**Product**
A four-track robot chassis: a driven, self-supporting base with a flat top, sold without battery or controller.

**Who needs it and why**
Teaching labs and robotics workshops run small fleets, build their own electronics on top and pay for their own repairs. They need a base that survives student driving and can be mended on the bench.

**Goals**
- Carry 5 kg on the top.
- Reach 0.25 m/s on a level floor, fully loaded.
- Climb a 25 degree ramp and turn on the spot, fully loaded.
- Cross a 20 mm door sill. Follow 10 mm bumps without lifting the whole machine.
- Mend a damaged track without replacing all of it. Exchange a failed drive without disturbing the customer's electronics.
- Use few different spare parts, and common hand tools.

**Constraints**
- Size: at most 600 x 350 x 130 mm.
- Mass: at most 3 kg without payload.
- Top: at least 250 x 150 mm free of raised fasteners, with holes for boards and passages for 12 mm connectors.
- Supply: 9 V DC. Customers' controllers have four channels, each giving 2 A continuously and 5 A at peak.
- Use: dry rooms, hard floors and carpet, with dust and grit. No washing down.
- Metric fasteners throughout.

**Volume and price**
- 1,000 a year.
- A middle-priced product: cost matters, but not at the expense of repair.

**Making**
We have a general metalworking shop with machining, sheet work, welding and assembly. Regular suppliers cover castings, plastics, rubber, extrusions, pressings, springs, surface treatment and standard drive components.

The designer's answer:

**What the floor asks of the drives**

I take the chassis at 2.4 kg, so the loaded robot weighs 7.4 x 9.81 = 73 N. I assume a rolling resistance of 0.15 of the weight.

1. **One motor for each track.** A sprocket moves 14 links of 9.35 mm a turn, an effective radius of 20.8 mm.
   - Level: 0.15 x 73 / 4 x 0.0208 = 0.06 N m for each drive.
   - 25 degree ramp: (31 + 10) / 4 x 0.0208 = 0.21 N m.
   - Turning on the spot at a floor friction of 0.55, with the tracks' contact centred 136 mm ahead or behind and 132 mm out: 0.55 x 73 x 136 / (4 x 132) x 0.0208, plus 0.06 for rolling, is about 0.27 N m.

   One motor a side, linked to both tracks, would need 0.42 N m on the ramp. The chosen 25 mm gearmotor is rated at 0.29 N m, so four are fitted. Each takes 1.2 A loaded and 4.5 A stalled, within one controller channel.

2. **Four bolt-on modules under one deck.** A single frame for all four tracks saves screws, but a failed drive then has to be mended inside the machine. Here each module has its own side plate, motor, wheels and track, and hangs on two M4 screws. Its plate has a flange on each side of the motor. Only the one under the deck is used, so one plate serves front and rear, and there are two hands instead of four shapes.

**Frame**

3. **2 mm aluminium 5052 sheet.** The deck and four side plates weigh about 0.6 kg. In steel of the same thickness they would add some 1.2 kg and break the 3 kg limit.
   - The deck is 300 x 200 mm. With 49 N in the middle and the tracks' contact centred 136 mm ahead and behind, it sees 24.5 x 136 / 113 = 29 MPa across its middle line of holes.
   - If one wheel takes half the robot (36 N), the flange carries 36 x 40 = 1,440 N mm sideways. Through its two holes that is 51 MPa, and the wheel's lever of up to 160 mm along the robot adds to it: 36 x 160 / 30 = 192 N on each screw, whose stress has to be worked out.
   - Both parts are laser cut, since they have many holes and the volume is low. The plate's flanges are bent.

**Following the ground**

4. **Three sprung arms in each module.** Fixed road wheels would lift the machine over every bump. Rocking pairs of wheels share load well, but need an extra pivoted beam. I choose separate trailing arms, 26 mm long and 60 mm apart, all alike.
   - An arm swings 39.9 degrees and lifts its wheel 16 mm. A pin in a slot stops it below, and the wheel screw's head meets the plate's edge above.
   - At full lift the last road wheel clears the end wheel by 1.1 mm, and the middle one clears the sprocket by 2.4 mm.
   - Arms are stamped from 2 mm 6061-T6: 12,000 a year pay for a die.

5. **A small extension spring on each arm.** Its rate is 1.6 N/mm. A wheel begins to lift at about 2.7 N, stands 3 mm up under its loaded share of 6 N, and carries about 13 N at full lift. An empty robot puts only 2 N on each wheel, so its arms rest on their lower stops.

6. **A bearing that can be renewed.** A stainless hub pressed into the arm turns on a greased brass bush, clamped by one M4 screw. The arm itself rubs on nothing.

**Wheels**

7. **One wheel for all twenty places.** A solid turned wheel wastes metal and leaves no room for guides on the track. Two stamped discs, 39 mm across, stand on three 17 mm standoffs, and the track's guide horns run between them. Each disc holds a shielded 4 x 7 mm ball bearing, suited to dust. One stainless axle fits both road and end wheels.

**Keeping the track on its teeth**

8. **Moulded links on steel pins.** A rubber belt is quiet, but one tear scraps it. Each loop has 64 acetal links, and any pin opens it. At 256,000 links a year a mould is justified. Stall pulls 0.93 / 0.0208 = 45 N. The smaller set of knuckles joins the shoe over 15.8 x 1.5 mm, centred 0.75 mm inside the pin line, so it sees 45 / 23.7 + 34 / 5.9 = 8 MPa. Pins are headed from stainless wire.

9. **A sprocket pitch below the track's.** The track touches only about 30 degrees of the sprocket, so few teeth hold it. The sprocket's pitch is 9.15 mm against 9.35, so a slack link drops onto its tooth. Parallel flanks give a link no slope to climb when the track overruns the motor.

10. **An overhung sprocket on a coupling.** A second bearing outside the track would need an outer frame. The motor's 4 mm shaft carries the sprocket instead. At stall, 45 N acts 25.5 mm from the start of the shaft's flat: 1,150 / 5.2 = 220 MPa of bending, to which the torque adds. The turned 6061-T6 coupling drives the inner disc by a 9 mm hexagon and is screwed to the outer one.

11. **Tension at the front end wheel.** Its screw moves 5 mm along a slot. With the slot used up, the two tracks of one side still pass 2 mm apart.

**Bought parts and wiring**

Gearmotors, bearings, standoffs, shims, stop pins and screws are bought. Each motor ends in two solder tags, and its leads rise through the 14 mm deck holes. A 10 A fuse suits the set at 4 x 1.2 = 4.8 A, but lets a single motor stall at 4.5 A and overheat, so the buyer's controller has to cut a stall off. Four changeover relays with 9 V coils and 10 A contacts must come in the box with a wiring plan, since the leads are the buyer's; neither is in the parts list yet. Each sits between one motor and its controller channel; when its coil loses the supply, it cuts the channel off and joins the motor's two tags. The coils are wired behind the fuse, so a blown fuse drops them too. There are no hoses.

**Making**

- Laser: deck, side plates, sprocket discs. The inner disc's hexagon is broached.
- Dies: arms, wheel discs, end-wheel washers.
- Lathe: axles, hubs, bushes, couplings.
- Specialists: links, pins, springs.
- The aluminium sheet parts are anodised.

**Assembly**

1. Screw the motor to its plate.
2. Build each wheel loosely. Push the axle through both bearings to line them up, then tighten the outer disc.
3. Press hub and stop pin into each arm and add its wheel.
4. Fit the arms on greased bushes and hook in the springs.
5. Fit the end wheels, then the built sprocket.
6. Wrap the track, close it with its last pin and set the tension.
7. Bolt the modules under the deck.

**Service**

A spare pin pushes a track pin out. To change a motor, unsolder its leads, take the module off, open its track, loosen two set screws, slide the sprocket off and undo two M3 screws. Screws without lock nuts get thread locker. The teeth stay dry, since oil helps a link to slip.

**Check against the brief**

| Target | Verdict |
|---|---|
| 5 kg payload | Met on level ground: 29 MPa in the deck and half of 51 sideways in a flange, where 5052-H32 yields at about 190; half the robot on one wheel to be worked out and tested |
| 0.25 m/s loaded | Met: about 140 rpm, 0.31 m/s |
| 25 degree ramp | Torque met, 0.21 of 0.29 N m, if all tracks pull alike; the rear ones carry more, so their share is to be worked out with the payload's height. Grip missed on a smooth ramp: it needs tan 25 = 0.47, and dry acetal gives some 0.2 to 0.35. The cleats need rubber pads within their present height, as the two tracks of a side can pass 2 mm apart. How to hold them has to be worked out: a cleat is a bar only 0.9 mm thick over the neighbouring link's knuckles, and acetal takes glue badly. Their grip is then to be tested |
| Turn on the spot | Torque met up to a friction of about 0.55. Rubber pads may reach 0.8 and ask up to 0.8 / 0.55 x 0.21 + 0.06 = 0.37 N m, which overloads drives rated at 0.29. Either the pads' friction has to stay under (0.29 - 0.06) / 0.21 x 0.55 = 0.6, or stronger gearmotors must be chosen; the motors' heat in repeated turns, grip and carpet to be tested |
| 20 mm sill | To be tested; the front axle stands 50.5 mm high |
| 10 mm bumps | Loaded: met once the spring's long hook leg is reshaped, with about 13 mm of lift left. Empty: missed; a wheel needs about 11 N to rise 10 mm, and with 2 N on each the robot partly rides up. Is loaded enough for the buyer? A spring soft enough to rise 10 mm on an empty module's 6 N would leave a loaded wheel, also at 6 N, only 6 mm of lift |
| 600 x 350 x 130 mm | Met: 542 x 304 x 114, with the tension slots used up |
| 3 kg | Met: 2.4 kg |
| Clear top, 12 mm connectors | Met: 300 x 177 mm between screw heads; 4.2 mm holes for boards, 14 mm holes for connectors |
| 9 V, 2 A and 5 A a channel | Met: 1.2 A and 4.5 A |
| Repair and few spares | Met by layout; times, and knocks from student driving, to be tested |
| Dry, dusty rooms | Bearings shielded; pivots and track hinges open, wear to be tested |
| Metric fasteners | Met |
| Middle price | Not costed; to be done before release |

**Trade-offs I accept**

- The gearbox bushes carry the sprocket's side load and will wear. This stays open: the motor's maker has to say whether bushes and shaft stand 45 N at 30 mm from the gearbox, or an outer bearing is needed.
- A track worn to a pitch of about 9.45 mm may climb its teeth and should be replaced; this limit is an estimate to be tested.
- The spring's long hook leg is its most stressed place and needs a fatigue test. At full lift the line of pull passes about 5 mm from the leg's root, since the hooks sit off the coils' axis: 22 x 5 / 0.043 = 2,600 MPa of bending. That is about what such wire breaks at, so the leg must first be reshaped to start nearer the line of pull.
- There is no damper and no brake. A loaded robot that loses power on a ramp can roll back into someone, so the relays, once added to the box, short each motor when the supply fails. They do so only once the buyer has wired them in, and not when a controller that still has its supply lets the motors coast; the wiring plan has to warn of both. The creep that remains is to be tested, and so is a failure on the way down, where the turning motors may feed the coils through the controller and keep the relays from dropping.
- The rubber pads aren't in the model below yet, and the robot can't be released without them.
- Loaded wheels can drop only 3 mm into a hollow.

design.py (build123d, millimetres) builds the pieces and their assembly, and ends with product, the parts list, where each made piece names the folder of its shop programs. Its other words: bodies: what moves as one, the first standing still; joins: how the copies of a body hold; joints: a tree, each at 0 in the pose drawn; stops: copies that meet at the end of a range; loops: pins that close a linkage; couples: gears, screws, belts and cables; rolls: how it runs on the floor; springs: their two ends; order: each copy with the way it comes from, and how far; show: about six seconds of the product at work; along: threaded on before the wire is fixed; carries: the load of its use; yearly: how many are made in a year; spec: the ratings, loads, sizes and flows of such a product; drives: what moves each axis; tools: tool points with their payload; tolerances: datums, sizes and fits that matter, by piece. Part 1 of 2:

FILE: design.py
"""A sprung four-track chassis. Four track modules are bolted under one flat deck; +x is the front."""

from math import acos, asin, atan2, cos, degrees, dist, hypot, pi, radians, sin, sqrt, tan

from build123d import *


SHEET = 2  # deck, side plates, arms and discs
M3_CLEAR, M4_CLEAR = 3.3, 4.3
CAP_HEADS = {3: (5.5, 2.5), 4: (7, 3)}  # ISO 4762: head and key
WHEELBASE = 272  # front to rear sprocket
DECK_TOP = 110

# Side plate; x is measured from the motor, z from the floor
PLATE_OUT = 104  # the outer face, from the robot's middle
PLATE_IN = PLATE_OUT - SHEET
PLATE_TOP = DECK_TOP - SHEET
FLANGE_X = (22.5, 73.5)
FLANGE_WIDTH, FLANGE_CORNER, BEND_RADIUS = 18.5, 6, 2
FLANGE_HOLES_X = (34.5, 64.5)
BOLT_Y = 92
NOTCH_Z, NOTCH_RADIUS = 100.5, 2.5
MOTOR_Z = 83
SPARE_MOTOR_HOLES = [(14, 82), (15.5, 91)]
PIVOTS_X = (74, 14, -46)
FRONT_WHEEL, REAR_WHEEL = (110, 50.5), (-109.7, 53)  # as set, the pulled loop has 1.6 to spare; the rear wheel stands in a plain hole
TENSION_SLOT = (106.8, 111.8)  # the front wheel's travel, one link of track; at its far end the two tracks of a side still pass 2 apart
SHOULDER = [(FLANGE_X[1], 100, 0), (96, 83.5, 40)]  # corners are (x, z, radius)
FRONT_TIP = [(124, 72.5, 19), (124, 42, 12)]
REAR_TIP = [(-124, 72.5, 19), (-124, 40, 13)]
LOBE, FLANK_ANGLE, FLANK_LENGTH = (1, -11), 25, 41  # the lower edge's corner under each pivot, and the flank that rises behind it
LOBE_RADII, ARCH_RADII = (25, 14, 14), (19, 19, 36)
WING = [(30, 77.5, 0.5), (38, 80.5, 0.5), (52.5, 77.5, 0.5), (59, 82, 0.5), (79.5, 70.5, 0.3), (63, 91, 0.5), (42, 91, 0.5), (30.5, 84, 0.5)]
ANCHOR, ANCHOR_D = (-36, 20), 5.5  # the spring's hole, from its pivot
HOOK_SLOT, HOOK_SLOT_WIDTH = (58, 96), 5.5  # arc that clears the spring's hook, degrees about the pivot
STOP_SLOT_WIDTH, STOP_SLOT_SWEEP = 3.6, 40  # arc behind each arm, whose rear end stops it from dropping

# Deck; on its second row of holes the modules stand 12 further in, and the robot is 280 wide
DECK = (300, 200)
DECK_CLIP = (8, 5)
DECK_HOLE = 4.2  # also in the flanges; close on the M4 screws, which locate a module within 0.2
LEAD_HOLE, LEAD_HOLE_X = 14, 88.5
ROW_PITCH = 12
BOLT_X = [WHEELBASE / 2 - x for x in FLANGE_HOLES_X]
FRONT_HOLES = [(BOLT_X[1], 35.5), (BOLT_X[1], 13.5), (105.5, 13.5), (127.5, 35.5)]  # each on both sides of the centre line
MIDDLE_HOLES = [(0, 16), (0, 56)]
REAR_HOLES = [(-70, 17), (-109, 17)]
CROSS_SLOT_Y, SLOT_WIDTH = (36, 72), 4
END_SLOT_X, END_SLOT_LENGTH = 140.5, 112
CORNER_SLOT, CORNER_SLOT_LENGTH, CORNER_SLOT_WIDTH = (129.5, 80), 32, 3
CORNER_HOLE = (141, 92)

# Track; a link's x runs from its own pin to the next, and z points out of the loop
TRACK_Y, TRACK_WIDTH = 132, 40
PITCH = 9.35  # pin to pin under pull, with the play of the hinges taken up
GROUND_LINKS, RAMP_LINKS, UPPER_LINKS = 12, 10, (16, 16)  # with a ramp at each end, 64 in a loop
GROUND_START, SPROCKET_TURN = 55.2, 14
CLOSING_PIN = 23  # the loop is closed on the rear end wheel
HINGE_RANGE = (-15, 69)  # outward and inward, until two links meet
KNUCKLE_R, KNUCKLE_GAP = 1.5, 0.2
KNUCKLE_SPLITS = (1.9, 5.7, 9.5, 16.2)  # where one link's knuckles give way to the next one's; the third halves a tooth, so that it pushes on a knuckle either way
PIN_D, PIN_LENGTH, PIN_HEAD, PIN_CHAMFER, PIN_POINT = 1.2, 37.6, (2, 0.6), 0.2, (0.6, 0.6)
PIN_NECK, PIN_NECK_LEAD = (1.34, 2), 0.2  # over the crests of its knurl, which bite into the first knuckle only
OWN_HOLE, TURNING_HOLE = 1.25, 1.4  # a pin slips through its own link and turns in the one before
OWN_HOLE_BAND, PIN_NECK_BAND = 0.035, 0.015  # plus or minus; between these limits the knurl bites and the shank slips
OWN_PLAY, TURNING_PLAY = (OWN_HOLE - PIN_D) / 2, (TURNING_HOLE - PIN_D) / 2  # under pull a pin lies against the side of both holes
HOLE_PITCH = PITCH - OWN_PLAY - TURNING_PLAY  # as moulded
CLEAT_WIDTH, CLEAT_TOP = 2.6, 2.6
SIPES_Y, SIPE, SIPE_ANGLE = (3, 8, 13), (0.5, 0.25), 35  # slanted grooves across the cleat
RIBS, RIB_WIDTH, RIB_TOP = [(2.5, 1.9), (6.6, 7.3), (12, 13.2), (16.8, 15.2)], 0.9, 1.3  # y at each end of the shoe
WINDOW_Y, WINDOW, WINDOW_CORNER = 9.7, (4.4, 3.2), 0.4  # takes a tooth of the sprocket
HORN_Y, HORN_BASE, HORN_TIP, HORN_HEIGHT = 7, (4.6, 1.8), (2, 1.1), 3.8

# Wheels
WHEEL_D, WHEEL_BOLT_CIRCLE = 39, 18.5
STANDOFF_LENGTH, STANDOFF_AF, STANDOFF_THREAD = 17, 4.7, 7
SPOOL_IN, SPOOL_OUT = TRACK_Y - STANDOFF_LENGTH / 2 - SHEET, TRACK_Y + STANDOFF_LENGTH / 2 + SHEET
COMMA_HEAD, COMMA_TAIL = (12.2, -20, 2.8), (13.2, 25, 1)  # a window's ends: distance, angle, radius
COMMA_BACK, COMMA_BELLY = 9.5, 18
BEARING_BORE, BEARING_D, BEARING_WIDTH, BEARING_FLANGE = 4, 7, 2.5, (8.2, 0.6)  # MF74ZZ
BEARING_RING_D = 5.1
SEAT_D, SEAT_LEAD_IN = BEARING_D - 0.01, 0.3  # a light press; the flange and the axle keep the bearing in
AXLE_D, AXLE_STEP, JOURNAL_D, END_FLOAT = 6, (5, 0.4), BEARING_BORE - 0.01, 0.4
AXLE_M4_DEPTH, AXLE_M2_DEPTH, AXLE_CHAMFER, AXLE_FOOT_EDGE = 7.5, 5.5, 0.3, 0.1
AXLE_FLATS, AXLE_FLAT_AT, AXLE_FLAT_LENGTH = 5, 8, 4  # just past the thread; a spanner holds the axle while its screw is turned
BIG_WASHER, SPACER_WASHER = (17, 2), (17, 3)  # inside and outside the plate, at the end wheels
AXLE_FOOT = PLATE_OUT + SPACER_WASHER[1]
AXLE_SHOULDER = SPOOL_IN - BEARING_FLANGE[1] - AXLE_FOOT
AXLE_LENGTH = SPOOL_OUT + BEARING_FLANGE[1] + END_FLOAT - AXLE_FOOT
SMALL_WASHER = (2.2, 5, 0.3)  # ISO 7089 M2

# Suspension
ARM_LENGTH, ARM_ANGLE, ARM_CRANK = 26, 45, 18
ARM_REACH, ARM_DROP = ARM_LENGTH * cos(radians(ARM_ANGLE)), ARM_LENGTH * sin(radians(ARM_ANGLE))
ARM_HUB_R, ARM_TOP_R, ARM_END_R, ARM_THROAT = 8.5, 4.5, 5.5, (-8, 5.5)
HOOK_HOLE, AXLE_HOLE = 4, 4.1
STOP_PIN, STOP_R, STOP_ANGLE, STOP_HOLE = (3, 5), 10.5, 105, 2.97  # ISO 2338 m6, pressed flush into the arm
HUB_BORE, HUB_SEAT, HUB_D, HUB_LENGTH = 6, 8, 9.5, 6.5  # the arm's bearing, greased
HUB_PRESS, HUB_PROUD, HUB_CHAMFER = 0.04, 0.2, 0.3  # it stands proud toward the plate, so that the arm itself rubs on nothing
BUSH_BORE, BUSH_FLANGE, BUSH_PLAY, BUSH_CHAMFER = 4.1, (12, 0.8), 0.04, 0.2
ARM_END_PLAY = 0.2
SHIM = (4, 8, 0.5)  # DIN 988
HUB_IN = PLATE_OUT + BUSH_FLANGE[1]
ARM_IN = HUB_IN + HUB_PROUD
ROAD_Z = CLEAT_TOP + KNUCKLE_R + WHEEL_D / 2
PIVOT_Z = ROAD_Z + ARM_DROP
SPRING_WIRE, SPRING_D, SPRING_COILS, SPRING_FREE = 0.8, 6.2, 16.5, 32
SPRING_GAP = 0.6  # between coils and side plate
SPRING_LEGS = (10, 4)  # from each hook's end to the coils; the long one keeps them off the swinging arm
BENT_WIRE = SPRING_WIRE - 0.04  # the ends a little thinner than the coils
HOOK_RADIUS, HOOK_TAIL = 1.8, 1.2

# Sprocket
TEETH, SPROCKET_TIP_D, SPROCKET_BOLT_CIRCLE = 14, 46, 23
TOOTH_WIDTH, TOOTH_TIP_RADIUS = 2.8, 1.2  # parallel flanks, up which a link doesn't climb when the track overruns the motor
TOOTH_ROOT_RADIUS = 0.2  # small, so that a window's edge bears on the straight flank
SPROCKET_PITCH = PITCH - 0.2  # always under the track's, so that a slack link drops onto its tooth
SPROCKET_SEAT_R = SPROCKET_PITCH / 2 / tan(pi / TEETH) - KNUCKLE_R  # where the links' inner faces lie
SPROCKET_WINDOW = [(3.7, -9.6, 1), (8.2, -13.4, 1), (3, -16.3, 5)]
INDEX_HOLE, INDEX_R = 2, 16.5  # lines up the teeth of the two discs
COUPLING_D, COUPLING_NECK = 12, 8
COUPLING_SEAT, SEAT_HEX, SEAT_PRESS, SEAT_CHAMFER = 10, 9, 0.03, 0.6  # a hexagon, tight in the inner disc
CENTRE_HOLE = 4.1  # the centre screw pilots the outer disc
COUPLING_FOOT, SET_SCREW_Y = 106.5, 110  # a key reaches the set screws between plate and track
COUPLING_LENGTH = SPOOL_OUT - SHEET - COUPLING_FOOT
COUPLING_COLLAR, COUPLING_SEAT_LENGTH = SPOOL_IN - COUPLING_FOOT, 3
COUPLING_BORE, COUPLING_BORE_DEPTH, COUPLING_M4_DEPTH = 4.02, 11.5, 15.5
COUPLING_CHAMFER, COUPLING_LEAD_IN, SET_SCREW_LENGTH = 0.4, 0.3, 4

# 25 mm gearmotor (25GA370 face)
GEARBOX_D, GEARBOX_LENGTH, CAN_D, CAN_LENGTH = 25, 23, 24.4, 30.8
MOTOR_BOSS, MOTOR_SCREWS, MOTOR_THREAD = (7, 2.5), 17, 4
SHAFT_D, SHAFT_FLAT, SHAFT_LENGTH, FLAT_LENGTH = 4, 3.5, 14.5, 10
TAG_SPACING, TAG = 18.3, (0.5, 2, 4)

UP = (Align.CENTER, Align.CENTER, Align.MIN)
DOWN = (Align.CENTER, Align.CENTER, Align.MAX)
BOTH = (1, -1)


def polar(r, angle, about=(0, 0)):
    return about[0] + r * cos(radians(angle)), about[1] + r * sin(radians(angle))


def bearing_to(a, b):
    return degrees(atan2(b[1] - a[1], b[0] - a[0]))


def meet(a, ra, b, rb):
    """The point ra from a and rb from b, to the left of the line from a to b."""
    d = dist(a, b)
    return polar(ra, bearing_to(a, b) + degrees(acos((ra**2 + d**2 - rb**2) / (2 * ra * d))), a)


def mirrored(corners):
    return [(-x, *rest) for x, *rest in reversed(corners)]


def rounded(corners):
    """A face from corners (x, y, radius)."""
    with BuildSketch(mode=Mode.PRIVATE) as shape:
        with BuildLine():
            FilletPolyline([c[:2] for c in corners], radius=[c[2] for c in corners], close=True)
        make_face()
    face = shape.face()
    return face if face.normal_at().Z > 0 else -face


def belt_line(circles):
    """The face inside a line that is drawn taut counter-clockwise round circles (x, y, radius); a negative radius is a hollow."""
    with BuildSketch(mode=Mode.PRIVATE) as shape:
        with BuildLine():
            runs = []
            for a, b in zip(circles, circles[1:] + circles[:1]):
                out = bearing_to(a, b) - degrees(acos((a[2] - b[2]) / dist(a[:2], b[:2])))
                runs.append(Line(polar(a[2], out, a), polar(b[2], out, b)))
            for a, b in zip(runs, runs[1:] + runs[:1]):
                TangentArc(a @ 1, b @ 0, tangent=a % 1)
        make_face()
    return shape.face()


# ---------------------------------------------------------------- frame


def make_deck():
    x, y = DECK[0] / 2, DECK[1] / 2
    rows = [BOLT_Y - k * ROW_PITCH for k in range(4)]
    holes = [(bx, row) for bx in BOLT_X for row in rows] + [(-bx, row) for bx in BOLT_X for row in rows[:2]]
    holes += FRONT_HOLES + MIDDLE_HOLES + REAR_HOLES + [CORNER_HOLE, *mirrored([CORNER_HOLE])]
    end = [(x - DECK_CLIP[0], -y, 2), (x, DECK_CLIP[1] - y, 2), (x, y - DECK_CLIP[1], 2), (x - DECK_CLIP[0], y, 2)]
    with BuildPart() as deck:
        with BuildSketch():
            add(rounded(end + mirrored(end)))
            with Locations([(hx, s * hy) for hx, hy in holes for s in BOTH]):
                Circle(DECK_HOLE / 2, mode=Mode.SUBTRACT)
            with GridLocations(LEAD_HOLE_X, 0, 3, 1):
                Circle(LEAD_HOLE / 2, mode=Mode.SUBTRACT)
            with Locations([(-bx, s * sum(CROSS_SLOT_Y) / 2) for bx in BOLT_X for s in BOTH]):
                SlotCenterToCenter(CROSS_SLOT_Y[1] - CROSS_SLOT_Y[0], SLOT_WIDTH, rotation=90, mode=Mode.SUBTRACT)
            with GridLocations(2 * END_SLOT_X, 0, 2, 1):
                SlotOverall(END_SLOT_LENGTH, SLOT_WIDTH, rotation=90, mode=Mode.SUBTRACT)
            with Locations([Location((a * CORNER_SLOT[0], b * CORNER_SLOT[1]), -45 * a * b) for a in BOTH for b in BOTH]):
                SlotOverall(CORNER_SLOT_LENGTH, CORNER_SLOT_WIDTH, mode=Mode.SUBTRACT)
        extrude(amount=SHEET)
    return deck.part


BEND_START = PLATE_TOP - SHEET - BEND_RADIUS
FLANGE_FLAT = FLANGE_WIDTH - SHEET - BEND_RADIUS


def plate_web(top=BEND_START, corner=0):
    """The side plate's upright face, with its two tabs running up to top."""
    tab = [(FLANGE_X[0], NOTCH_Z, NOTCH_RADIUS), (FLANGE_X[0], top, corner), (FLANGE_X[1], top, corner), *SHOULDER]
    lower_edge = []
    for x, lobe_radius, arch_radius in zip(PIVOTS_X, LOBE_RADII, ARCH_RADII):
        lobe = (x + LOBE[0], PIVOT_Z + LOBE[1])
        lower_edge += [(*lobe, lobe_radius), (*polar(FLANK_LENGTH, 180 - FLANK_ANGLE, lobe), arch_radius)]
    with BuildSketch(mode=Mode.PRIVATE) as web:
        add(rounded(mirrored(tab) + tab + FRONT_TIP + lower_edge + REAR_TIP[::-1]))
        add([rounded(WING), rounded(mirrored(WING))], mode=Mode.SUBTRACT)
        with Locations((0, MOTOR_Z)):
            Circle(MOTOR_BOSS[0] / 2 + 0.15, mode=Mode.SUBTRACT)
            with PolarLocations(MOTOR_SCREWS / 2, 4):
                Circle(M3_CLEAR / 2, mode=Mode.SUBTRACT)
        with Locations(SPARE_MOTOR_HOLES + mirrored(SPARE_MOTOR_HOLES)):
            Circle(M3_CLEAR / 2, mode=Mode.SUBTRACT)
        with Locations(REAR_WHEEL):
            Circle(M4_CLEAR / 2, mode=Mode.SUBTRACT)
        with Locations((sum(TENSION_SLOT) / 2, FRONT_WHEEL[1])):
            SlotCenterToCenter(TENSION_SLOT[1] - TENSION_SLOT[0], M4_CLEAR, mode=Mode.SUBTRACT)
        stop_end = STOP_ANGLE - degrees((STOP_SLOT_WIDTH - STOP_PIN[0]) / 2 / STOP_R)  # the pin lies against it
        stop_way = Edge.make_circle(STOP_R, start_angle=stop_end - STOP_SLOT_SWEEP, end_angle=stop_end)
        hook_way = Edge.make_circle(ARM_CRANK, start_angle=HOOK_SLOT[0], end_angle=HOOK_SLOT[1])
        with Locations([(x, PIVOT_Z) for x in PIVOTS_X]):
            Circle(M4_CLEAR / 2, mode=Mode.SUBTRACT)
            SlotArc(hook_way, HOOK_SLOT_WIDTH, mode=Mode.SUBTRACT)
            SlotArc(stop_way, STOP_SLOT_WIDTH, mode=Mode.SUBTRACT)
            with Locations(ANCHOR):
                Circle(ANCHOR_D / 2, mode=Mode.SUBTRACT)
    return web.sketch


def make_right_side_plate():
    """Its outer face lies on z = 0 and looks down; y points to the floor, and the flanges rise along z."""
    web = mirror(plate_web(), Plane.XZ)
    with BuildPart() as plate:
        extrude(web, amount=SHEET, dir=(0, 0, 1))
        for start in (FLANGE_X[0], -FLANGE_X[1]):
            with BuildSketch(Plane.YZ.offset(start)):
                with Locations((-BEND_START, SHEET + BEND_RADIUS)):
                    Circle(SHEET + BEND_RADIUS)
                    Circle(BEND_RADIUS, mode=Mode.SUBTRACT)
                    Rectangle(SHEET + BEND_RADIUS, SHEET + BEND_RADIUS, align=Align.MAX, mode=Mode.INTERSECT)
                with Locations((-PLATE_TOP, SHEET + BEND_RADIUS)):
                    Rectangle(SHEET, FLANGE_FLAT, align=Align.MIN)
            extrude(amount=FLANGE_X[1] - FLANGE_X[0])
        fillet(plate.edges().filter_by(Axis.Y).group_by(Axis.Z)[-1], FLANGE_CORNER)
        with BuildSketch(Plane.XZ.offset(PLATE_TOP)):
            with Locations([(s * x, PLATE_OUT - BOLT_Y) for x in FLANGE_HOLES_X for s in BOTH]):
                Circle(DECK_HOLE / 2)
        extrude(amount=-SHEET, mode=Mode.SUBTRACT)
    return plate.part


def make_left_side_plate():
    return mirror(make_right_side_plate(), Plane.XZ)


# ---------------------------------------------------------------- suspension

ARM_AXLE, ARM_STOP = (-ARM_REACH, -ARM_DROP), polar(STOP_R, STOP_ANGLE)
# An arm hangs on its stop pin, and rises until the head of its axle screw meets the flank of the side plate.
FLANK_OFF = -LOBE[0] * sin(radians(FLANK_ANGLE)) - LOBE[1] * cos(radians(FLANK_ANGLE))
ARM_TRAVEL = round(ARM_ANGLE + FLANK_ANGLE - degrees(asin((FLANK_OFF + CAP_HEADS[4][0] / 2) / ARM_LENGTH)), 1)


def make_swing_arm():
    with BuildPart() as arm:
        with BuildSketch():
            add(belt_line([(0, 0, ARM_HUB_R), (0, ARM_CRANK, ARM_TOP_R), (*polar(5, 150, ARM_THROAT), -5), (*ARM_AXLE, ARM_END_R)]))
            Circle(HUB_SEAT / 2, mode=Mode.SUBTRACT)
            with Locations(ARM_STOP):
                Circle(STOP_HOLE / 2, mode=Mode.SUBTRACT)
            with Locations((0, ARM_CRANK)):
                Circle(HOOK_HOLE / 2, mode=Mode.SUBTRACT)
            with Locations(ARM_AXLE):
                Circle(AXLE_HOLE / 2, mode=Mode.SUBTRACT)
        extrude(amount=SHEET)
    return arm.part


HUB_SHOULDER = HUB_PROUD + SHEET
BUSH_LENGTH = BUSH_FLANGE[1] + HUB_LENGTH + ARM_END_PLAY


def make_arm_hub():
    """Pressed into the arm from outside, up to its shoulder; its bore takes the tilt of the overhung wheel."""
    with BuildPart() as hub:
        Cylinder((HUB_SEAT + HUB_PRESS) / 2, HUB_SHOULDER, align=UP)
        with Locations((0, 0, HUB_SHOULDER)):
            Cylinder(HUB_D / 2, HUB_LENGTH - HUB_SHOULDER, align=UP)
        rims = hub.edges().filter_by(GeomType.CIRCLE).sort_by(Axis.Z)
        chamfer([rims[0], rims[-1]], HUB_CHAMFER)
        with Locations(Plane.XY.reverse()):
            CounterSinkHole(HUB_BORE / 2, HUB_BORE / 2 + BUSH_CHAMFER, counter_sink_angle=90)
    return hub.part


def make_pivot_bush():
    """Clamped to the side plate; the arm's hub turns on it between its flange and a shim."""
    with BuildPart() as bush:
        Cylinder((HUB_BORE - BUSH_PLAY) / 2, BUSH_LENGTH, align=UP)
        chamfer(bush.edges().sort_by(Axis.Z)[-1], BUSH_CHAMFER)
        Cylinder(BUSH_FLANGE[0] / 2, BUSH_FLANGE[1], align=UP)
        Hole(BUSH_BORE / 2)
    return bush.part


SPRING_Y = PLATE_OUT + SPRING_GAP + SPRING_D / 2
HOOK_REACH = HOOK_RADIUS + SPRING_WIRE / 2 - sqrt((HOOK_RADIUS - SPRING_WIRE / 2) ** 2 - (SHEET / 2) ** 2)  # past the edge on which it bears
PULL = bearing_to(ANCHOR, (0, ARM_CRANK))
ARM_HOOK, PLATE_HOOK = polar(HOOK_REACH - HOOK_HOLE / 2, PULL, (0, ARM_CRANK)), polar(ANCHOR_D / 2 - HOOK_REACH, PULL, ANCHOR)  # where the hooks end, from the pivot
SPRING_FITTED = dist(ARM_HOOK, PLATE_HOOK)


def hook_line(root, eye, way):
    """A leg from the last coil, a bow round the eye, and a tail along the spring; way is -1 at the arm, 1 at the side plate."""
    with BuildLine(Plane.YZ, mode=Mode.PRIVATE) as hook:
        leg = Line(root, polar(HOOK_RADIUS, bearing_to(eye, root) + way * degrees(acos(HOOK_RADIUS / dist(eye, root))), eye))
        bow = TangentArc(leg @ 1, Plane.YZ.from_local_coords(polar(HOOK_RADIUS, 180, eye)), tangent=leg % 1)
        Line(bow @ 1, bow @ 1 + (bow % 1) * HOOK_TAIL)
    return hook.wire()


def make_spring():
    """Open coils, and two side hooks that the coiler forms. Stretched by 2, it drops into the holes of side plate and arm."""
    r, w = (SPRING_D - SPRING_WIRE) / 2, SPRING_WIRE / 2
    first, last = SPRING_LEGS[0], SPRING_FITTED - SPRING_LEGS[1]
    with BuildLine() as coils:
        Helix((last - first) / SPRING_COILS, last - first, r, center=(0, 0, first))
    arm_hook = hook_line((r, first + w / 2), (ARM_IN + SHEET / 2 - SPRING_Y, HOOK_RADIUS + w), -1)
    plate_hook = hook_line((-r, last - w / 2), (PLATE_IN + SHEET / 2 - SPRING_Y, SPRING_FITTED - HOOK_RADIUS - w), 1)
    with BuildPart() as spring:
        for path, wire in ((coils.wire().rotate(Axis.Z, 90), SPRING_WIRE), (arm_hook, BENT_WIRE), (plate_hook, BENT_WIRE)):
            with BuildSketch(Plane(path @ 0, z_dir=path % 0)):
                Circle(wire / 2)
            sweep(path=path, is_frenet=wire == SPRING_WIRE)
    return spring.part


# ---------------------------------------------------------------- wheels


def comma():
    """A wheel disc's window, lying across +x."""
    head, tail = polar(*COMMA_HEAD[:2]), polar(*COMMA_TAIL[:2])
    rh, rt = COMMA_HEAD[2], COMMA_TAIL[2]
    back = meet(head, COMMA_BACK - rh, tail, COMMA_BACK - rt)
    belly = meet(head, COMMA_BELLY + rh, tail, COMMA_BELLY + rt)
    with BuildSketch(mode=Mode.PRIVATE) as window:
        with BuildLine():
            outer = RadiusArc(*[polar(COMMA_BACK, bearing_to(back, end), back) for end in (head, tail)], -COMMA_BACK)
            inner = RadiusArc(*[polar(COMMA_BELLY, bearing_to(belly, end), belly) for end in (tail, head)], COMMA_BELLY)
            TangentArc(outer @ 1, inner @ 0, tangent=outer % 1)
            TangentArc(inner @ 1, outer @ 0, tangent=inner % 1)
        make_face()
    return window.face()


def make_wheel_disc():
    with BuildPart() as disc:
        with BuildSketch():
            Circle(WHEEL_D / 2)
            with PolarLocations(WHEEL_BOLT_CIRCLE / 2, 3, 90):
                Circle(M3_CLEAR / 2, mode=Mode.SUBTRACT)
            window = comma()
            with PolarLocations(0, 3, 30):
                add(window, mode=Mode.SUBTRACT)
        extrude(amount=SHEET)
        with Locations((0, 0, SHEET)):
            CounterSinkHole(SEAT_D / 2, BEARING_D / 2 + SEAT_LEAD_IN, counter_sink_angle=90)
    return disc.part


def make_axle():
    with BuildPart() as axle:
        Cylinder(AXLE_D / 2, AXLE_SHOULDER - AXLE_STEP[1], align=UP)
        Cylinder(AXLE_STEP[0] / 2, AXLE_SHOULDER, align=UP)  # bears on the inner ring only
        Cylinder(JOURNAL_D / 2, AXLE_LENGTH, align=UP)
        chamfer(axle.edges().sort_by(Axis.Z)[-1], AXLE_CHAMFER)
        chamfer(axle.edges().sort_by(Axis.Z)[0], AXLE_FOOT_EDGE)
        Cylinder(4 / 2, AXLE_M4_DEPTH, align=UP, mode=Mode.SUBTRACT)
        with Locations((0, 0, AXLE_LENGTH)):
            Hole(2 / 2, AXLE_M2_DEPTH)
        with Locations([(0, s * (AXLE_FLATS + AXLE_D) / 2, AXLE_FLAT_AT) for s in BOTH]):
            Box(AXLE_D, AXLE_D, AXLE_FLAT_LENGTH, align=UP, mode=Mode.SUBTRACT)
    return axle.part


def make_large_washer():
    return make_washer(M4_CLEAR, *BIG_WASHER)


def make_spacer_washer():
    return make_washer(M4_CLEAR, *SPACER_WASHER)


# ---------------------------------------------------------------- sprocket


def sprocket_rim():
    """Corners of the toothed rim: a link lies on the flat to each side of a tooth."""
    foot, tip, flank = SPROCKET_SEAT_R - 0.05, SPROCKET_TIP_D / 2, TOOTH_WIDTH / 2
    tooth = [(foot, -flank, TOOTH_ROOT_RADIUS), (tip, -flank, TOOTH_TIP_RADIUS), (tip, flank, TOOTH_TIP_RADIUS), (foot, flank, TOOTH_ROOT_RADIUS), (foot, foot * tan(pi / TEETH), 4)]
    return [(*polar(hypot(x, y), degrees(atan2(y, x)) + 90 + k * 360 / TEETH), r) for k in range(TEETH) for x, y, r in tooth]


def sprocket_face():
    with BuildSketch(mode=Mode.PRIVATE) as face:
        add(rounded(sprocket_rim()))
        window = rounded(SPROCKET_WINDOW + mirrored(SPROCKET_WINDOW))
        with PolarLocations(0, 3):
            add(window, mode=Mode.SUBTRACT)
        with PolarLocations(SPROCKET_BOLT_CIRCLE / 2, 3, 90):
            Circle(M3_CLEAR / 2, mode=Mode.SUBTRACT)
        with Locations((0, INDEX_R)):
            Circle(INDEX_HOLE / 2, mode=Mode.SUBTRACT)
    return face.sketch


def make_outer_sprocket_disc():
    with BuildPart() as disc:
        extrude(sprocket_face(), amount=SHEET)
        Hole(CENTRE_HOLE / 2)
    return disc.part


def make_inner_sprocket_disc():
    with BuildPart() as disc:
        extrude(sprocket_face(), amount=SHEET)
        with BuildSketch():  # centres it on the coupling and takes the torque
            RegularPolygon(SEAT_HEX / 2, 6, major_radius=False)
        extrude(amount=SHEET, mode=Mode.SUBTRACT)
    return disc.part


SET_SCREW_AT = SET_SCREW_Y - COUPLING_FOOT


def make_coupling():
    with BuildPart() as coupling:
        with Locations((0, 0, COUPLING_COLLAR)):
            Cylinder(COUPLING_SEAT / 2, COUPLING_SEAT_LENGTH, align=UP)
        chamfer(coupling.edges().sort_by(Axis.Z)[-1], SEAT_CHAMFER)
        with BuildSketch():
            RegularPolygon((SEAT_HEX + SEAT_PRESS) / 2, 6, major_radius=False)
        extrude(amount=COUPLING_LENGTH, mode=Mode.INTERSECT)
        Cylinder(COUPLING_D / 2, COUPLING_COLLAR, align=UP)
        Cylinder(COUPLING_NECK / 2, COUPLING_LENGTH, align=UP)
        rims = coupling.edges().filter_by(GeomType.CIRCLE).sort_by(Axis.Z)
        chamfer([rims[0], rims[-1]], COUPLING_CHAMFER)
        Hole(3.3 / 2)
        Cylinder(COUPLING_BORE / 2, COUPLING_BORE_DEPTH, align=UP, mode=Mode.SUBTRACT)
        Cone(COUPLING_BORE / 2 + COUPLING_LEAD_IN, COUPLING_BORE / 2 - COUPLING_LEAD_IN, 2 * COUPLING_LEAD_IN, align=UP, mode=Mode.SUBTRACT)
        with Locations((0, 0, COUPLING_LENGTH)):
            Hole(4 / 2, COUPLING_M4_DEPTH)
        with Locations([Plane((0, 0, SET_SCREW_AT), z_dir=way) for way in ((0, 1, 0), (1, 0, 0))]):
            Cylinder(3 / 2, COUPLING_D, align=UP, mode=Mode.SUBTRACT)
    return coupling.part


# ---------------------------------------------------------------- track


def knuckle_bands():
    """(from, to) across the link: the knuckles that hold its own pin, and those that turn on the next."""
    splits = [-y for y in KNUCKLE_SPLITS[::-1]] + list(KNUCKLE_SPLITS)
    starts = [-PIN_LENGTH / 2] + [y + KNUCKLE_GAP / 2 for y in splits]
    ends = [y - KNUCKLE_GAP / 2 for y in splits] + [PIN_LENGTH / 2]
    bands = list(zip(starts, ends))
    return bands[::2], bands[1::2]


SHOE_END = KNUCKLE_R + KNUCKLE_GAP
CLEAT_UNDER = KNUCKLE_R + KNUCKLE_GAP


def make_track_link():
    own, turning = knuckle_bands()
    with BuildPart() as link:
        with Locations((PITCH / 2, 0, 0)):
            Box(PITCH - 2 * SHOE_END, TRACK_WIDTH, KNUCKLE_R, align=DOWN)
        for x, bands in ((0, own), (HOLE_PITCH, turning)):
            for y0, y1 in bands:
                with BuildSketch(Plane.XZ.offset(-y0)):
                    with Locations((x, 0)):
                        Circle(KNUCKLE_R)
                        Rectangle(SHOE_END, KNUCKLE_R, align=(Align.MAX if x else Align.MIN, Align.MAX))
                        if not x:
                            Rectangle(CLEAT_WIDTH, CLEAT_UNDER, align=(Align.CENTER, Align.MIN))
                extrude(amount=y0 - y1)
        with Locations((0, 0, CLEAT_UNDER)):
            Box(CLEAT_WIDTH, PIN_LENGTH, CLEAT_TOP - CLEAT_UNDER, align=UP)
        chamfer(link.edges().filter_by(Axis.Y).group_by(Axis.Z)[-1], 0.4)
        with BuildSketch(Plane.XY.offset(CLEAT_TOP)):
            with Locations([Location((0, s * y), s * SIPE_ANGLE) for y in SIPES_Y for s in BOTH]):
                Rectangle(2 * CLEAT_WIDTH, SIPE[0])
        extrude(amount=-SIPE[1], mode=Mode.SUBTRACT)
        with BuildSketch():
            for near, far in RIBS:
                w = RIB_WIDTH / 2
                Polygon((SHOE_END, near - w), (PITCH - SHOE_END, far - w), (PITCH - SHOE_END, far + w), (SHOE_END, near + w), align=None)
            mirror(about=Plane.XZ)
        extrude(amount=RIB_TOP, dir=(0, 0, 1))
        with BuildSketch():
            with Locations([(PITCH / 2, s * WINDOW_Y) for s in BOTH]):
                RectangleRounded(*WINDOW, WINDOW_CORNER)
        extrude(amount=KNUCKLE_R, both=True, mode=Mode.SUBTRACT)
        for s in BOTH:  # guide horns, which run between the discs of the wheels
            for size, z in ((HORN_BASE, -KNUCKLE_R), (HORN_TIP, -KNUCKLE_R - HORN_HEIGHT)):
                with BuildSketch(Plane((PITCH / 2, s * HORN_Y, z))):
                    Rectangle(*size)
            loft()
        for x, d in ((0, OWN_HOLE), (HOLE_PITCH, TURNING_HOLE)):
            with Locations((x, 0, 0)):
                Cylinder(d / 2, TRACK_WIDTH, rotation=(90, 0, 0), mode=Mode.SUBTRACT)
    return link.part


def pin_outline():
    """(radius, z) from the point to the top of the head."""
    end, neck = PIN_LENGTH / 2, PIN_LENGTH / 2 - PIN_NECK[1]
    top, head = end + PIN_HEAD[1], PIN_HEAD[0] / 2
    return [(0, -end), (PIN_POINT[0] / 2, -end), (PIN_D / 2, PIN_POINT[1] - end), (PIN_D / 2, neck - PIN_NECK_LEAD), (PIN_NECK[0] / 2, neck), (PIN_NECK[0] / 2, end),
            (head, end), (head, top - PIN_CHAMFER), (head - PIN_CHAMFER, top), (0, top)]


def make_track_pin():
    """Any pin opens the loop: a spare pin set on its point pushes the knurl out, and the head then stands proud."""
    with BuildPart() as pin:
        with BuildSketch(Plane.XZ):
            Polygon(*pin_outline(), align=None)
        revolve(axis=Axis.Z)
    return pin.part


ROLL_R = WHEEL_D / 2 + KNUCKLE_R  # from a wheel's axis to the line between two pins
WRAP_R, PITCH_R = hypot(ROLL_R, PITCH / 2), hypot(SPROCKET_SEAT_R + KNUCKLE_R, PITCH / 2)  # the pins' circles on an end wheel and on the sprocket


def climb(start, way, road_wheel, end_wheel):
    """Pins of links drawn taut from the floor, past a road wheel and onto an end wheel; way is 1 forward, -1 rearward."""
    pins, heading = [start], 90 - 90 * way
    for _ in range(RAMP_LINKS):
        pin = pins[-1]
        d = dist(pin, end_wheel)
        past_road = asin(min(1, ROLL_R / dist(pin, road_wheel)))
        past_end = asin(WRAP_R / d) if d > hypot(WRAP_R, PITCH) else acos((d**2 + PITCH**2 - WRAP_R**2) / (2 * d * PITCH))
        ways = [bearing_to(pin, wheel) - way * degrees(past) for wheel, past in ((road_wheel, past_road), (end_wheel, past_end))]
        heading += way * min((way * (w - heading) + 1) % 360 - 1 for w in ways)
        pins.append(polar(PITCH, heading, pin))
    return pins[1:]


def sag(a, b, count, rear, front):
    """The pins between a and b of a slack run of count links, which lies on a rear and a front circle (centre, radius)."""
    low, high = 1e-6, 0.2  # half the angle between neighbouring links
    for _ in range(40):
        half = (low + high) / 2
        low, high = (half, high) if PITCH * sin(count * half) / sin(half) > dist(a, b) else (low, half)
    pins = [a]
    for k in range(count - 1):
        pins.append(polar(PITCH, bearing_to(a, b) + degrees(half) * (2 * k + 1 - count), pins[-1]))
    first, last = meet(a, PITCH, *rear), meet(*front, b, PITCH)
    under_first = sin(radians(bearing_to(a, first) - bearing_to(a, pins[1])))
    under_last = sin(radians(bearing_to(b, pins[-1]) - bearing_to(b, last)))
    if max(under_first, under_last) <= 0:
        return pins[1:]
    return [first] + sag(first, b, count - 1, rear, front) if under_first > under_last else sag(a, last, count - 1, rear, front) + [last]


def track_pins(run=0):
    """(x, z) of one loop's pins when it has run so many links: rearward along the floor, up over the sprocket, and down round the front wheel."""
    whole, part = divmod(run, 1)
    ground = [(GROUND_START - (k + part) * PITCH, CLEAT_TOP) for k in range(GROUND_LINKS + 1)]
    rear = climb(ground[-1], -1, (PIVOTS_X[-1] - ARM_REACH, ROAD_Z), REAR_WHEEL)
    front = climb(ground[0], 1, (PIVOTS_X[0] - ARM_REACH, ROAD_Z), FRONT_WHEEL)
    sprocket = ((0, MOTOR_Z), PITCH_R)
    top = polar(PITCH_R, 90 + ((0.5 - part) * 360 / TEETH - SPROCKET_TURN) * PITCH / SPROCKET_PITCH, sprocket[0])
    upper = sag(rear[-1], top, UPPER_LINKS[0], (REAR_WHEEL, WRAP_R), sprocket) + [top] + sag(top, front[-1], UPPER_LINKS[1], sprocket, (FRONT_WHEEL, WRAP_R))
    pins = ground + rear + upper + front[::-1]
    return pins[int(whole):] + pins[:int(whole)]


def hinge_angles(pins):
    """How far each link is turned inward from the one before."""
    headings = [bearing_to(a, b) for a, b in zip(pins, pins[1:] + pins[:1])]
    return [(headings[n - 1] - headings[n] + 180) % 360 - 180 for n in range(len(pins))]


PINS = track_pins()
LINKS, HINGES = len(PINS), hinge_angles(PINS)
DRIVEN_LINK = GROUND_LINKS + RAMP_LINKS + UPPER_LINKS[0]  # lies on top of the sprocket

# ---------------------------------------------------------------- bought parts


def make_gearmotor():
    back = -GEARBOX_LENGTH - CAN_LENGTH
    with BuildPart() as motor:
        Cylinder(GEARBOX_D / 2, GEARBOX_LENGTH, align=DOWN)
        chamfer(motor.edges().filter_by(GeomType.CIRCLE), 0.3)
        with Locations((0, 0, -GEARBOX_LENGTH)):
            Cylinder(CAN_D / 2, CAN_LENGTH, align=DOWN)
        fillet(motor.edges().filter_by(GeomType.CIRCLE).sort_by(Axis.Z)[0], 0.5)
        with BuildSketch(Plane.XZ):  # seams of the gearbox's end plates, and of the brush cap
            with Locations((GEARBOX_D / 2, -2.3), (GEARBOX_D / 2, 2.7 - GEARBOX_LENGTH), (CAN_D / 2, back + 2)):
                Rectangle(0.5, 0.3)
        revolve(axis=Axis.Z, mode=Mode.SUBTRACT)
        Cylinder(MOTOR_BOSS[0] / 2, MOTOR_BOSS[1], align=UP)
        with Locations((0, 0, MOTOR_BOSS[1])):
            Hole(SHAFT_D / 2 + 0.02, MOTOR_BOSS[1] + 6)
        with PolarLocations(MOTOR_SCREWS / 2, 2):
            Hole(3 / 2, MOTOR_THREAD)
        with Locations((0, 0, back)):
            Cylinder(3.2, 1.6, align=DOWN)  # rear bush
            with PolarLocations(TAG_SPACING / 2, 2):
                Box(*TAG, align=DOWN)
                with Locations((0, 0, 1.2 - TAG[2])):
                    Cylinder(0.5, 1, rotation=(0, 90, 0), mode=Mode.SUBTRACT)
            with PolarLocations(CAN_D / 2, 8, 22.5):  # the can's rim is staked over the brush cap
                Box(1.6, 1.5, 0.7, align=UP, mode=Mode.SUBTRACT)
        with Locations((0, 0, back + 17)), PolarLocations(CAN_D / 2, 2, 20, 50, endpoint=True), Locations(Rot(0, 90, 0)):  # two lanced vents
            Box(7, 1.6, 2, mode=Mode.SUBTRACT)
        with Locations((0, 0, -GEARBOX_LENGTH)), PolarLocations(CAN_D / 2, 2, 15):  # dents in the can's shoulder, which stop the magnets
            Box(1.4, 2.5, 1.5, align=DOWN, mode=Mode.SUBTRACT)
    return motor.part


def make_gearmotor_shaft():
    with BuildPart() as shaft:
        with Locations((0, 0, SHAFT_LENGTH)):
            Cylinder(SHAFT_D / 2, SHAFT_LENGTH + 6, align=DOWN)
        chamfer(shaft.edges().filter_by(GeomType.CIRCLE).sort_by(Axis.Z)[-1], 0.3)
        with Locations((0, SHAFT_FLAT, SHAFT_LENGTH)):
            Box(SHAFT_D, SHAFT_D, FLAT_LENGTH, align=DOWN, mode=Mode.SUBTRACT)
    return shaft.part


def make_bearing_outer_ring():
    """The flange stands on z = 0 and the ring points down."""
    with BuildPart() as ring:
        Cylinder(BEARING_FLANGE[0] / 2, BEARING_FLANGE[1], align=UP)
        Cylinder(BEARING_D / 2, BEARING_WIDTH - BEARING_FLANGE[1], align=DOWN)
        Hole(BEARING_RING_D / 2 + 0.02)
        with Locations((0, 0, BEARING_FLANGE[1])):
            Hole(BEARING_D / 2 - 0.3, 0.15)  # the shield lies below the rings
    return ring.part


def make_bearing_inner_ring():
    with BuildPart() as ring:
        with Locations((0, 0, BEARING_FLANGE[1])):
            Cylinder(BEARING_RING_D / 2, BEARING_WIDTH, align=DOWN)
        Hole(BEARING_BORE / 2)
    return ring.part


def make_standoff():
    with BuildPart() as standoff:
        with BuildSketch():
            RegularPolygon(STANDOFF_AF / 2, 6, major_radius=False)
        extrude(amount=STANDOFF_LENGTH)
        with Locations((0, 0, 0), (0, 0, STANDOFF_LENGTH - STANDOFF_THREAD)):
            Cylinder(3 / 2, STANDOFF_THREAD, align=UP, mode=Mode.SUBTRACT)
    return standoff.part


def make_washer(bore, d, thickness):
    with BuildPart() as washer:
        Cylinder(d / 2, thickness, align=UP)
        Hole(bore / 2)
    return washer.part


def make_cap_screw(d, length):
    """ISO 4762."""
    head, key = CAP_HEADS[d]
    with BuildPart() as screw:
        Cylinder(head / 2, d, align=UP)
        Cylinder(d / 2, length, align=DOWN)
        rims = screw.edges().filter_by(GeomType.CIRCLE).sort_by(Axis.Z)
        chamfer([rims[0], rims[-1]], 0.1 * d)
        with BuildSketch(Plane.XY.offset(d)):
            RegularPolygon(key / 2, 6, major_radius=False)
        extrude(amount=-0.55 * d, mode=Mode.SUBTRACT)
    return screw.part


def make_motor_screw():
    """ISO 7380 M3 x 5."""
    with BuildPart() as screw:
        with BuildSketch(Plane.XZ):
            with BuildLine():
                Polyline((1.3, 1.65), (0, 1.65), (0, -5), (1.15, -5), (1.5, -4.65), (1.5, 0), (2.85, 0), (2.85, 0.25))
                RadiusArc((2.85, 0.25), (1.3, 1.65), -3)
            make_face()
        revolve(axis=Axis.Z)
        with BuildSketch(Plane.XY.offset(1.65)):
            RegularPolygon(1, 6, major_radius=False)
        extrude(amount=-1.1, mode=Mode.SUBTRACT)
    return screw.part


def make_retaining_screw():
    """ISO 7045 M2 x 5."""
    with BuildPart() as screw:
        Cylinder(2, 1.6, align=UP)
        fillet(screw.edges().sort_by(Axis.Z)[-1], 0.85)
        Cylinder(1, 5, align=DOWN)
        with Locations((0, 0, 1.6)), PolarLocations(0, 2, angular_range=180):
            Box(2.1, 0.5, 1, align=DOWN, mode=Mode.SUBTRACT)
    return screw.part


def make_stop_pin():
    """ISO 2338."""
    with BuildPart() as pin:
        Cylinder(STOP_PIN[0] / 2, STOP_PIN[1], align=UP)
        chamfer(pin.edges().filter_by(GeomType.CIRCLE), 0.3)
    return pin.part


def make_set_screw():
    """ISO 4026 M3."""
    with BuildPart() as screw:
        Cylinder(3 / 2, SET_SCREW_LENGTH, align=DOWN)
        chamfer(screw.edges().sort_by(Axis.Z)[0], 0.36)
        with BuildSketch():
            RegularPolygon(1.5 / 2, 6, major_radius=False)
        extrude(amount=-1.5, mode=Mode.SUBTRACT)
    return screw.part


def make_lock_nut(d, flats, height, collar):
    """ISO 10511; the collar holds the nylon ring."""
    with BuildPart() as nut:
        Cylinder(0.585 * flats, height, align=UP)
        chamfer(nut.edges().filter_by(GeomType.CIRCLE), 0.07 * flats)
        with BuildSketch():
            RegularPolygon(flats / 2, 6, major_radius=False)
        extrude(amount=height, mode=Mode.INTERSECT)
        Cylinder(flats / 2 - 0.2, height + collar, align=UP)
        fillet(nut.edges().sort_by(Axis.Z)[-1], 0.7)
        Hole(d / 2)
    return nut.part


# ---------------------------------------------------------------- where everything stands

MODULES = {"front left": (WHEELBASE / 2, 1), "front right": (WHEELBASE / 2, -1), "rear left": (-WHEELBASE / 2, 1), "rear right": (-WHEELBASE / 2, -1)}


def across(x, z, side, turn=0):
    """A frame on an axis across the robot: its z points outward, from the robot's middle."""
    return Pos(x, 0, z) * Rot(0, turn, 0) * Rot(-90 * side, 0, 0) * Rot(0, 0, 90 + 90 * side)


def out(y):
    return Pos(0, 0, y)


def inward(y):
    return Pos(0, 0, y) * Rot(0, 180, 0)


def bolt_circle(d):
    return [Pos(*polar(d / 2, 90 + 120 * k)) * Rot(0, 0, 120 * k) for k in range(3)]

MOTORS = [across(x, MOTOR_Z, side) * Rot(0, 0, 90 if x > 0 else 0) for x, side in MODULES.values()]
SPROCKETS = [across(x, MOTOR_Z, side, SPROCKET_TURN) for x, side in MODULES.values()]
ARMS = [(x + px, side) for x, side in MODULES.values() for px in PIVOTS_X]
PIVOTS = [across(x, PIVOT_Z, side) for x, side in ARMS]
ROAD = [across(x - ARM_REACH, ROAD_Z, side) for x, side in ARMS]
ENDS = [across(x + ex, ez, side) for x, side in MODULES.values() for ex, ez in (FRONT_WHEEL, REAR_WHEEL)]
WHEELS = ROAD + ENDS
SPOOL_BOLTS = [w * b for w in WHEELS for b in bolt_circle(WHEEL_BOLT_CIRCLE)] + [s * b for s in SPROCKETS for b in bolt_circle(SPROCKET_BOLT_CIRCLE)]
BEARINGS = [w * at for w in WHEELS for at in (inward(SPOOL_IN), out(SPOOL_OUT))]
DECK_BOLTS = [Pos(bx if x > 0 else -bx, side * BOLT_Y) for x, side in MODULES.values() for bx in BOLT_X]
LINK_PLACES = [Pos(x + a[0], side * TRACK_Y, a[1]) * Rot(0, -bearing_to(a, b), 0) for x, side in MODULES.values() for a, b in zip(PINS, PINS[1:] + PINS[:1])]
SPRING_ENDS = [[(x + dx, side * SPRING_Y, PIVOT_Z + dz) for dx, dz in (ARM_HOOK, PLATE_HOOK)] for x, side in ARMS]

if __name__ == "__main__":
    left_plate, right_plate, arm, bush, spring = make_left_side_plate(), make_right_side_plate(), make_swing_arm(), make_pivot_bush(), make_spring()
    disc, axle, standoff, outer_ring, inner_ring = make_wheel_disc(), make_axle(), make_standoff(), make_bearing_outer_ring(), make_bearing_inner_ring()
    motor, shaft, coupling, inner_disc, outer_disc = make_gearmotor(), make_gearmotor_shaft(), make_coupling(), make_inner_sprocket_disc(), make_outer_sprocket_disc()
    link, pin, hub, stop_pin = make_track_link(), make_track_pin(), make_arm_hub(), make_stop_pin()
    m3x8, m4x8, m4x10, m4x12, m4x16 = make_cap_screw(3, 8), make_cap_screw(4, 8), make_cap_screw(4, 10), make_cap_screw(4, 12), make_cap_screw(4, 16)
    motor_screw, retaining_screw, set_screw, lock_nut = make_motor_screw(), make_retaining_screw(), make_set_screw(), make_lock_nut(4, 7, 3.2, 1.8)
    big_washer, spacer_washer = make_large_washer(), make_spacer_washer()
    small_washer, shim = make_washer(*SMALL_WASHER), make_washer(*SHIM)
    assembly = Compound(children=[
        Pos(0, 0, PLATE_TOP) * make_deck(),  # Deck-1
        *[Pos(x, PLATE_OUT, 0) * Rot(90, 0, 0) * left_plate for x, side in MODULES.values() if side > 0],  # Left side plate
        *[Pos(x, -PLATE_OUT, 0) * Rot(-90, 0, 0) * right_plate for x, side in MODULES.values() if side < 0],  # Right side plate
        *[at * out(DECK_TOP) * m4x10 for at in DECK_BOLTS],  # Deck screw
        *[at * inward(PLATE_TOP - SHEET) * lock_nut for at in DECK_BOLTS],  # Deck nut
        *[at * out(PLATE_IN) * motor for at in MOTORS],  # Gearmotor
        *[at * Pos(s * MOTOR_SCREWS / 2, 0, PLATE_OUT) * motor_screw for at in MOTORS for s in BOTH],  # Motor screw
        *[at * out(PLATE_IN) * shaft for at in SPROCKETS],  # Gearmotor shaft
        *[at * out(COUPLING_FOOT) * coupling for at in SPROCKETS],  # Coupling
        *[at * out(SET_SCREW_Y) * way * out(r + SET_SCREW_LENGTH) * set_screw for at in SPROCKETS for way, r in ((Rot(-90, 0, 0), SHAFT_FLAT - SHAFT_D / 2), (Rot(0, 90, 0), SHAFT_D / 2))],  # Set screw
        *[at * out(SPOOL_IN) * inner_disc for at in SPROCKETS],  # Inner sprocket disc
        *[at * out(SPOOL_OUT - SHEET) * outer_disc for at in SPROCKETS],  # Outer sprocket disc
        *[at * out(SPOOL_OUT) * m4x16 for at in SPROCKETS],  # Centre screw
        *[Pos(x, side * (ARM_IN + SHEET / 2) + SHEET / 2, PIVOT_Z) * Rot(90, 0, 0) * arm for x, side in ARMS],  # Swing arm
        *[at * out(HUB_IN) * hub for at in PIVOTS],  # Arm hub
        *[across(x + ARM_STOP[0], PIVOT_Z + ARM_STOP[1], side) * inward(ARM_IN + SHEET) * stop_pin for x, side in ARMS],  # Stop pin
        *[at * out(PLATE_OUT) * bush for at in PIVOTS],  # Pivot bush
        *[at * out(PLATE_OUT + BUSH_LENGTH) * shim for at in PIVOTS],  # Pivot shim
        *[at * out(PLATE_OUT + BUSH_LENGTH + SHIM[2]) * m4x16 for at in PIVOTS],  # Pivot screw
        *[at * inward(PLATE_IN) * lock_nut for at in PIVOTS],  # Lock nut
        *[Plane(a, x_dir=Vector(0, a[1], 0).cross(Vector(b) - Vector(a)), z_dir=Vector(b) - Vector(a)).location * spring for a, b in SPRING_ENDS],  # Spring
        *[at * out(AXLE_FOOT) * axle for at in WHEELS],  # Axle
        *[at * inward(ARM_IN) * m4x8 for at in ROAD],  # Road axle screw
        *[at * inward(PLATE_IN - BIG_WASHER[1]) * m4x12 for at in ENDS],  # End axle screw
        *[at * inward(PLATE_IN) * big_washer for at in ENDS],  # Large washer
        *[at * out(PLATE_OUT) * spacer_washer for at in ENDS],  # Spacer washer
        *[at * face * disc for at in WHEELS for face in (inward(SPOOL_IN + SHEET), out(SPOOL_OUT - SHEET))],  # Wheel disc
        *[at * out(SPOOL_IN + SHEET) * standoff for at in SPOOL_BOLTS],  # Standoff
        *[at * face * m3x8 for at in SPOOL_BOLTS for face in (inward(SPOOL_IN), out(SPOOL_OUT))],  # Disc screw
        *[at * outer_ring for at in BEARINGS],  # Bearing outer ring
        *[at * inner_ring for at in BEARINGS],  # Bearing inner ring
        *[at * out(AXLE_FOOT + AXLE_LENGTH) * small_washer for at in WHEELS],  # Retaining washer
        *[at * out(AXLE_FOOT + AXLE_LENGTH + SMALL_WASHER[2]) * retaining_screw for at in WHEELS],  # Retaining screw
        *[at * link for at in LINK_PLACES],  # Track link
        *[at * Pos(-OWN_PLAY, 0, 0) * Rot(-90 if at.position.Y > 0 else 90, 0, 0) * pin for at in LINK_PLACES],  # Track pin
    ])

# ---------------------------------------------------------------- product

ALU = {"material": "aluminium 5052-H32", "finish": "aluminium"}  # sandblasted before it is anodised
MOTOR = "gear motor 25GA370, 9 V, 75:1, 150 rpm, 0.29 N m rated, 0.93 N m stalled"
BEARING = "flanged ball bearing MF74ZZ, 4 x 7 x 2.5"


def thread(d, pitch, start, end):
    return {"male": False, "d": d, "pitch": pitch, "from": start, "to": end}


pieces = {
    "Deck": {"folder": "deck", **ALU},
    "Left side plate": {"folder": "left_side_plate", **ALU},
    "Right side plate": {"folder": "right_side_plate", **ALU},
    "Swing arm": {"folder": "swing_arm", "material": "aluminium 6061-T6", "finish": "aluminium"},
    "Wheel disc": {"folder": "wheel_disc", **ALU},
    "Inner sprocket disc": {"folder": "inner_sprocket_disc", **ALU},
    "Outer sprocket disc": {"folder": "outer_sprocket_disc", **ALU},
    "Coupling": {"folder": "coupling", "material": "aluminium 6061-T6", "finish": "aluminium"},
    "Axle": {"folder": "axle", "material": "stainless steel 303", "finish": "stainless steel"},
    "Large washer": {"folder": "large_washer", "material": "stainless steel 304", "finish": "stainless steel"},
    "Spacer washer": {"folder": "spacer_washer", "material": "stainless steel 304", "finish": "stainless steel"},
    "Arm hub": {"folder": "arm_hub", "material": "stainless steel 303", "finish": "stainless steel"},
    "Pivot bush": {"folder": "pivot_bush", "material": "brass C360", "finish": "brass"},
    "Spring": {"folder": "spring", "material": "spring steel", "finish": "blackened steel"},
    "Track link": {"folder": "track_link", "material": "acetal (POM)", "finish": "black plastic"},
    "Track pin": {"folder": "track_pin", "material": "stainless steel 304", "finish": "blackened steel"},
    "Gearmotor": {"bought": MOTOR, "material": "steel", "finish": "zinc steel", "grams": 92, "threads": [thread(3, 0.5, [s * MOTOR_SCREWS / 2, 0, 0], [s * MOTOR_SCREWS / 2, 0, -MOTOR_THREAD]) for s in BOTH]},
    "Gearmotor shaft": {"bought": MOTOR, "material": "steel", "finish": "steel", "grams": 2},
    "Bearing outer ring": {"bought": BEARING, "material": "steel", "finish": "steel", "grams": 0.3},
    "Bearing inner ring": {"bought": BEARING, "material": "steel", "finish": "steel", "grams": 0.12},
    "Standoff": {"bought": "hexagon standoff M3 x 17, female-female, 4.7 across flats, brass", "material": "brass", "finish": "brass", "grams": 2.1,
                 "threads": [thread(3, 0.5, [0, 0, 0], [0, 0, STANDOFF_THREAD]), thread(3, 0.5, [0, 0, STANDOFF_LENGTH], [0, 0, STANDOFF_LENGTH - STANDOFF_THREAD])]},
    "Pivot shim": {"bought": "shim ring 4 x 8 x 0.5, steel, DIN 988", "material": "steel", "finish": "steel", "grams": 0.15},
    # A screw that has no lock nut is set with medium thread locker
    **{name: {"bought": size, "finish": "stainless steel"} for name, size in {
        "Deck screw": "ISO4762 M4x10", "Deck nut": "ISO10511 M4", "Stop pin": "ISO2338 3x5", "Motor screw": "ISO7380 M3x5", "Set screw": "ISO4026 M3x4", "Centre screw": "ISO4762 M4x16",
        "Pivot screw": "ISO4762 M4x16", "Lock nut": "ISO10511 M4", "Road axle screw": "ISO4762 M4x8", "End axle screw": "ISO4762 M4x12",
        "Disc screw": "ISO4762 M3x8", "Retaining washer": "ISO7089 M2", "Retaining screw": "ISO7045 M2x5"}.items()},
}


def some(piece, k, each=1):
    """The names of the k-th set of copies, counted from 0."""
    return [f"{piece}-{k * each + n + 1}" for n in range(each)]


def one(piece, k):
    return f"{piece}-{k + 1}"


def put(copies, way=None, travel=20):
    step = {"put": [copies] if isinstance(copies, str) else copies}
    return {**step, "from": list(way), "travel": travel} if way else step


def hinge(name, on, at, **more):
    return {"name": name, "type": "hinge", "on": on, "moves": name, "at": list(at.position), "axis": [0, 1, 0], **more}


bodies, joints, loops, couples, joins, stops, springs, drives, order = {"frame": ["Deck-1"]}, [], [], [], [], [], [], [], []


def spool(k, hub, disc, outside, inside):
    """Steps that stand the k-th three standoffs on an inner disc and add the outer one; hub, the steps that centre it, come before its screws."""
    screws = some("Disc screw", k, 6)
    return [put(some("Standoff", k, 3), outside), put(screws[::2], inside), put(disc, outside, 30), *hub, put(screws[1::2], outside)]


def wheel(name, k, on, outside, inside):
    """Lists the k-th wheel, and gives the step that builds it. The axle lines up the two bearings before the outer disc is screwed tight."""
    discs, outer, inner = some("Wheel disc", k, 2), some("Bearing outer ring", k, 2), some("Bearing inner ring", k, 2)
    bodies[name] = discs + outer + some("Standoff", k, 3) + some("Disc screw", k, 6)
    bodies[on] += inner + [one(piece, k) for piece in ("Axle", "Retaining washer", "Retaining screw")]
    joints.append(hinge(name, on, WHEELS[k] * out(TRACK_Y)))
    joins.extend([ring, seat, "press"] for ring, seat in zip(outer, discs))
    return {"group": name, "steps": [
        put(discs[0]), put([outer[0], inner[0]], inside),
        {"group": f"{name} outer disc", "steps": [put(discs[1]), put([outer[1], inner[1]], outside)]},
        *spool(k, [put(one("Axle", k), inside, 40)], f"@{name} outer disc", outside, inside),
        put(one("Retaining washer", k), outside), put(one("Retaining screw", k), outside)]}
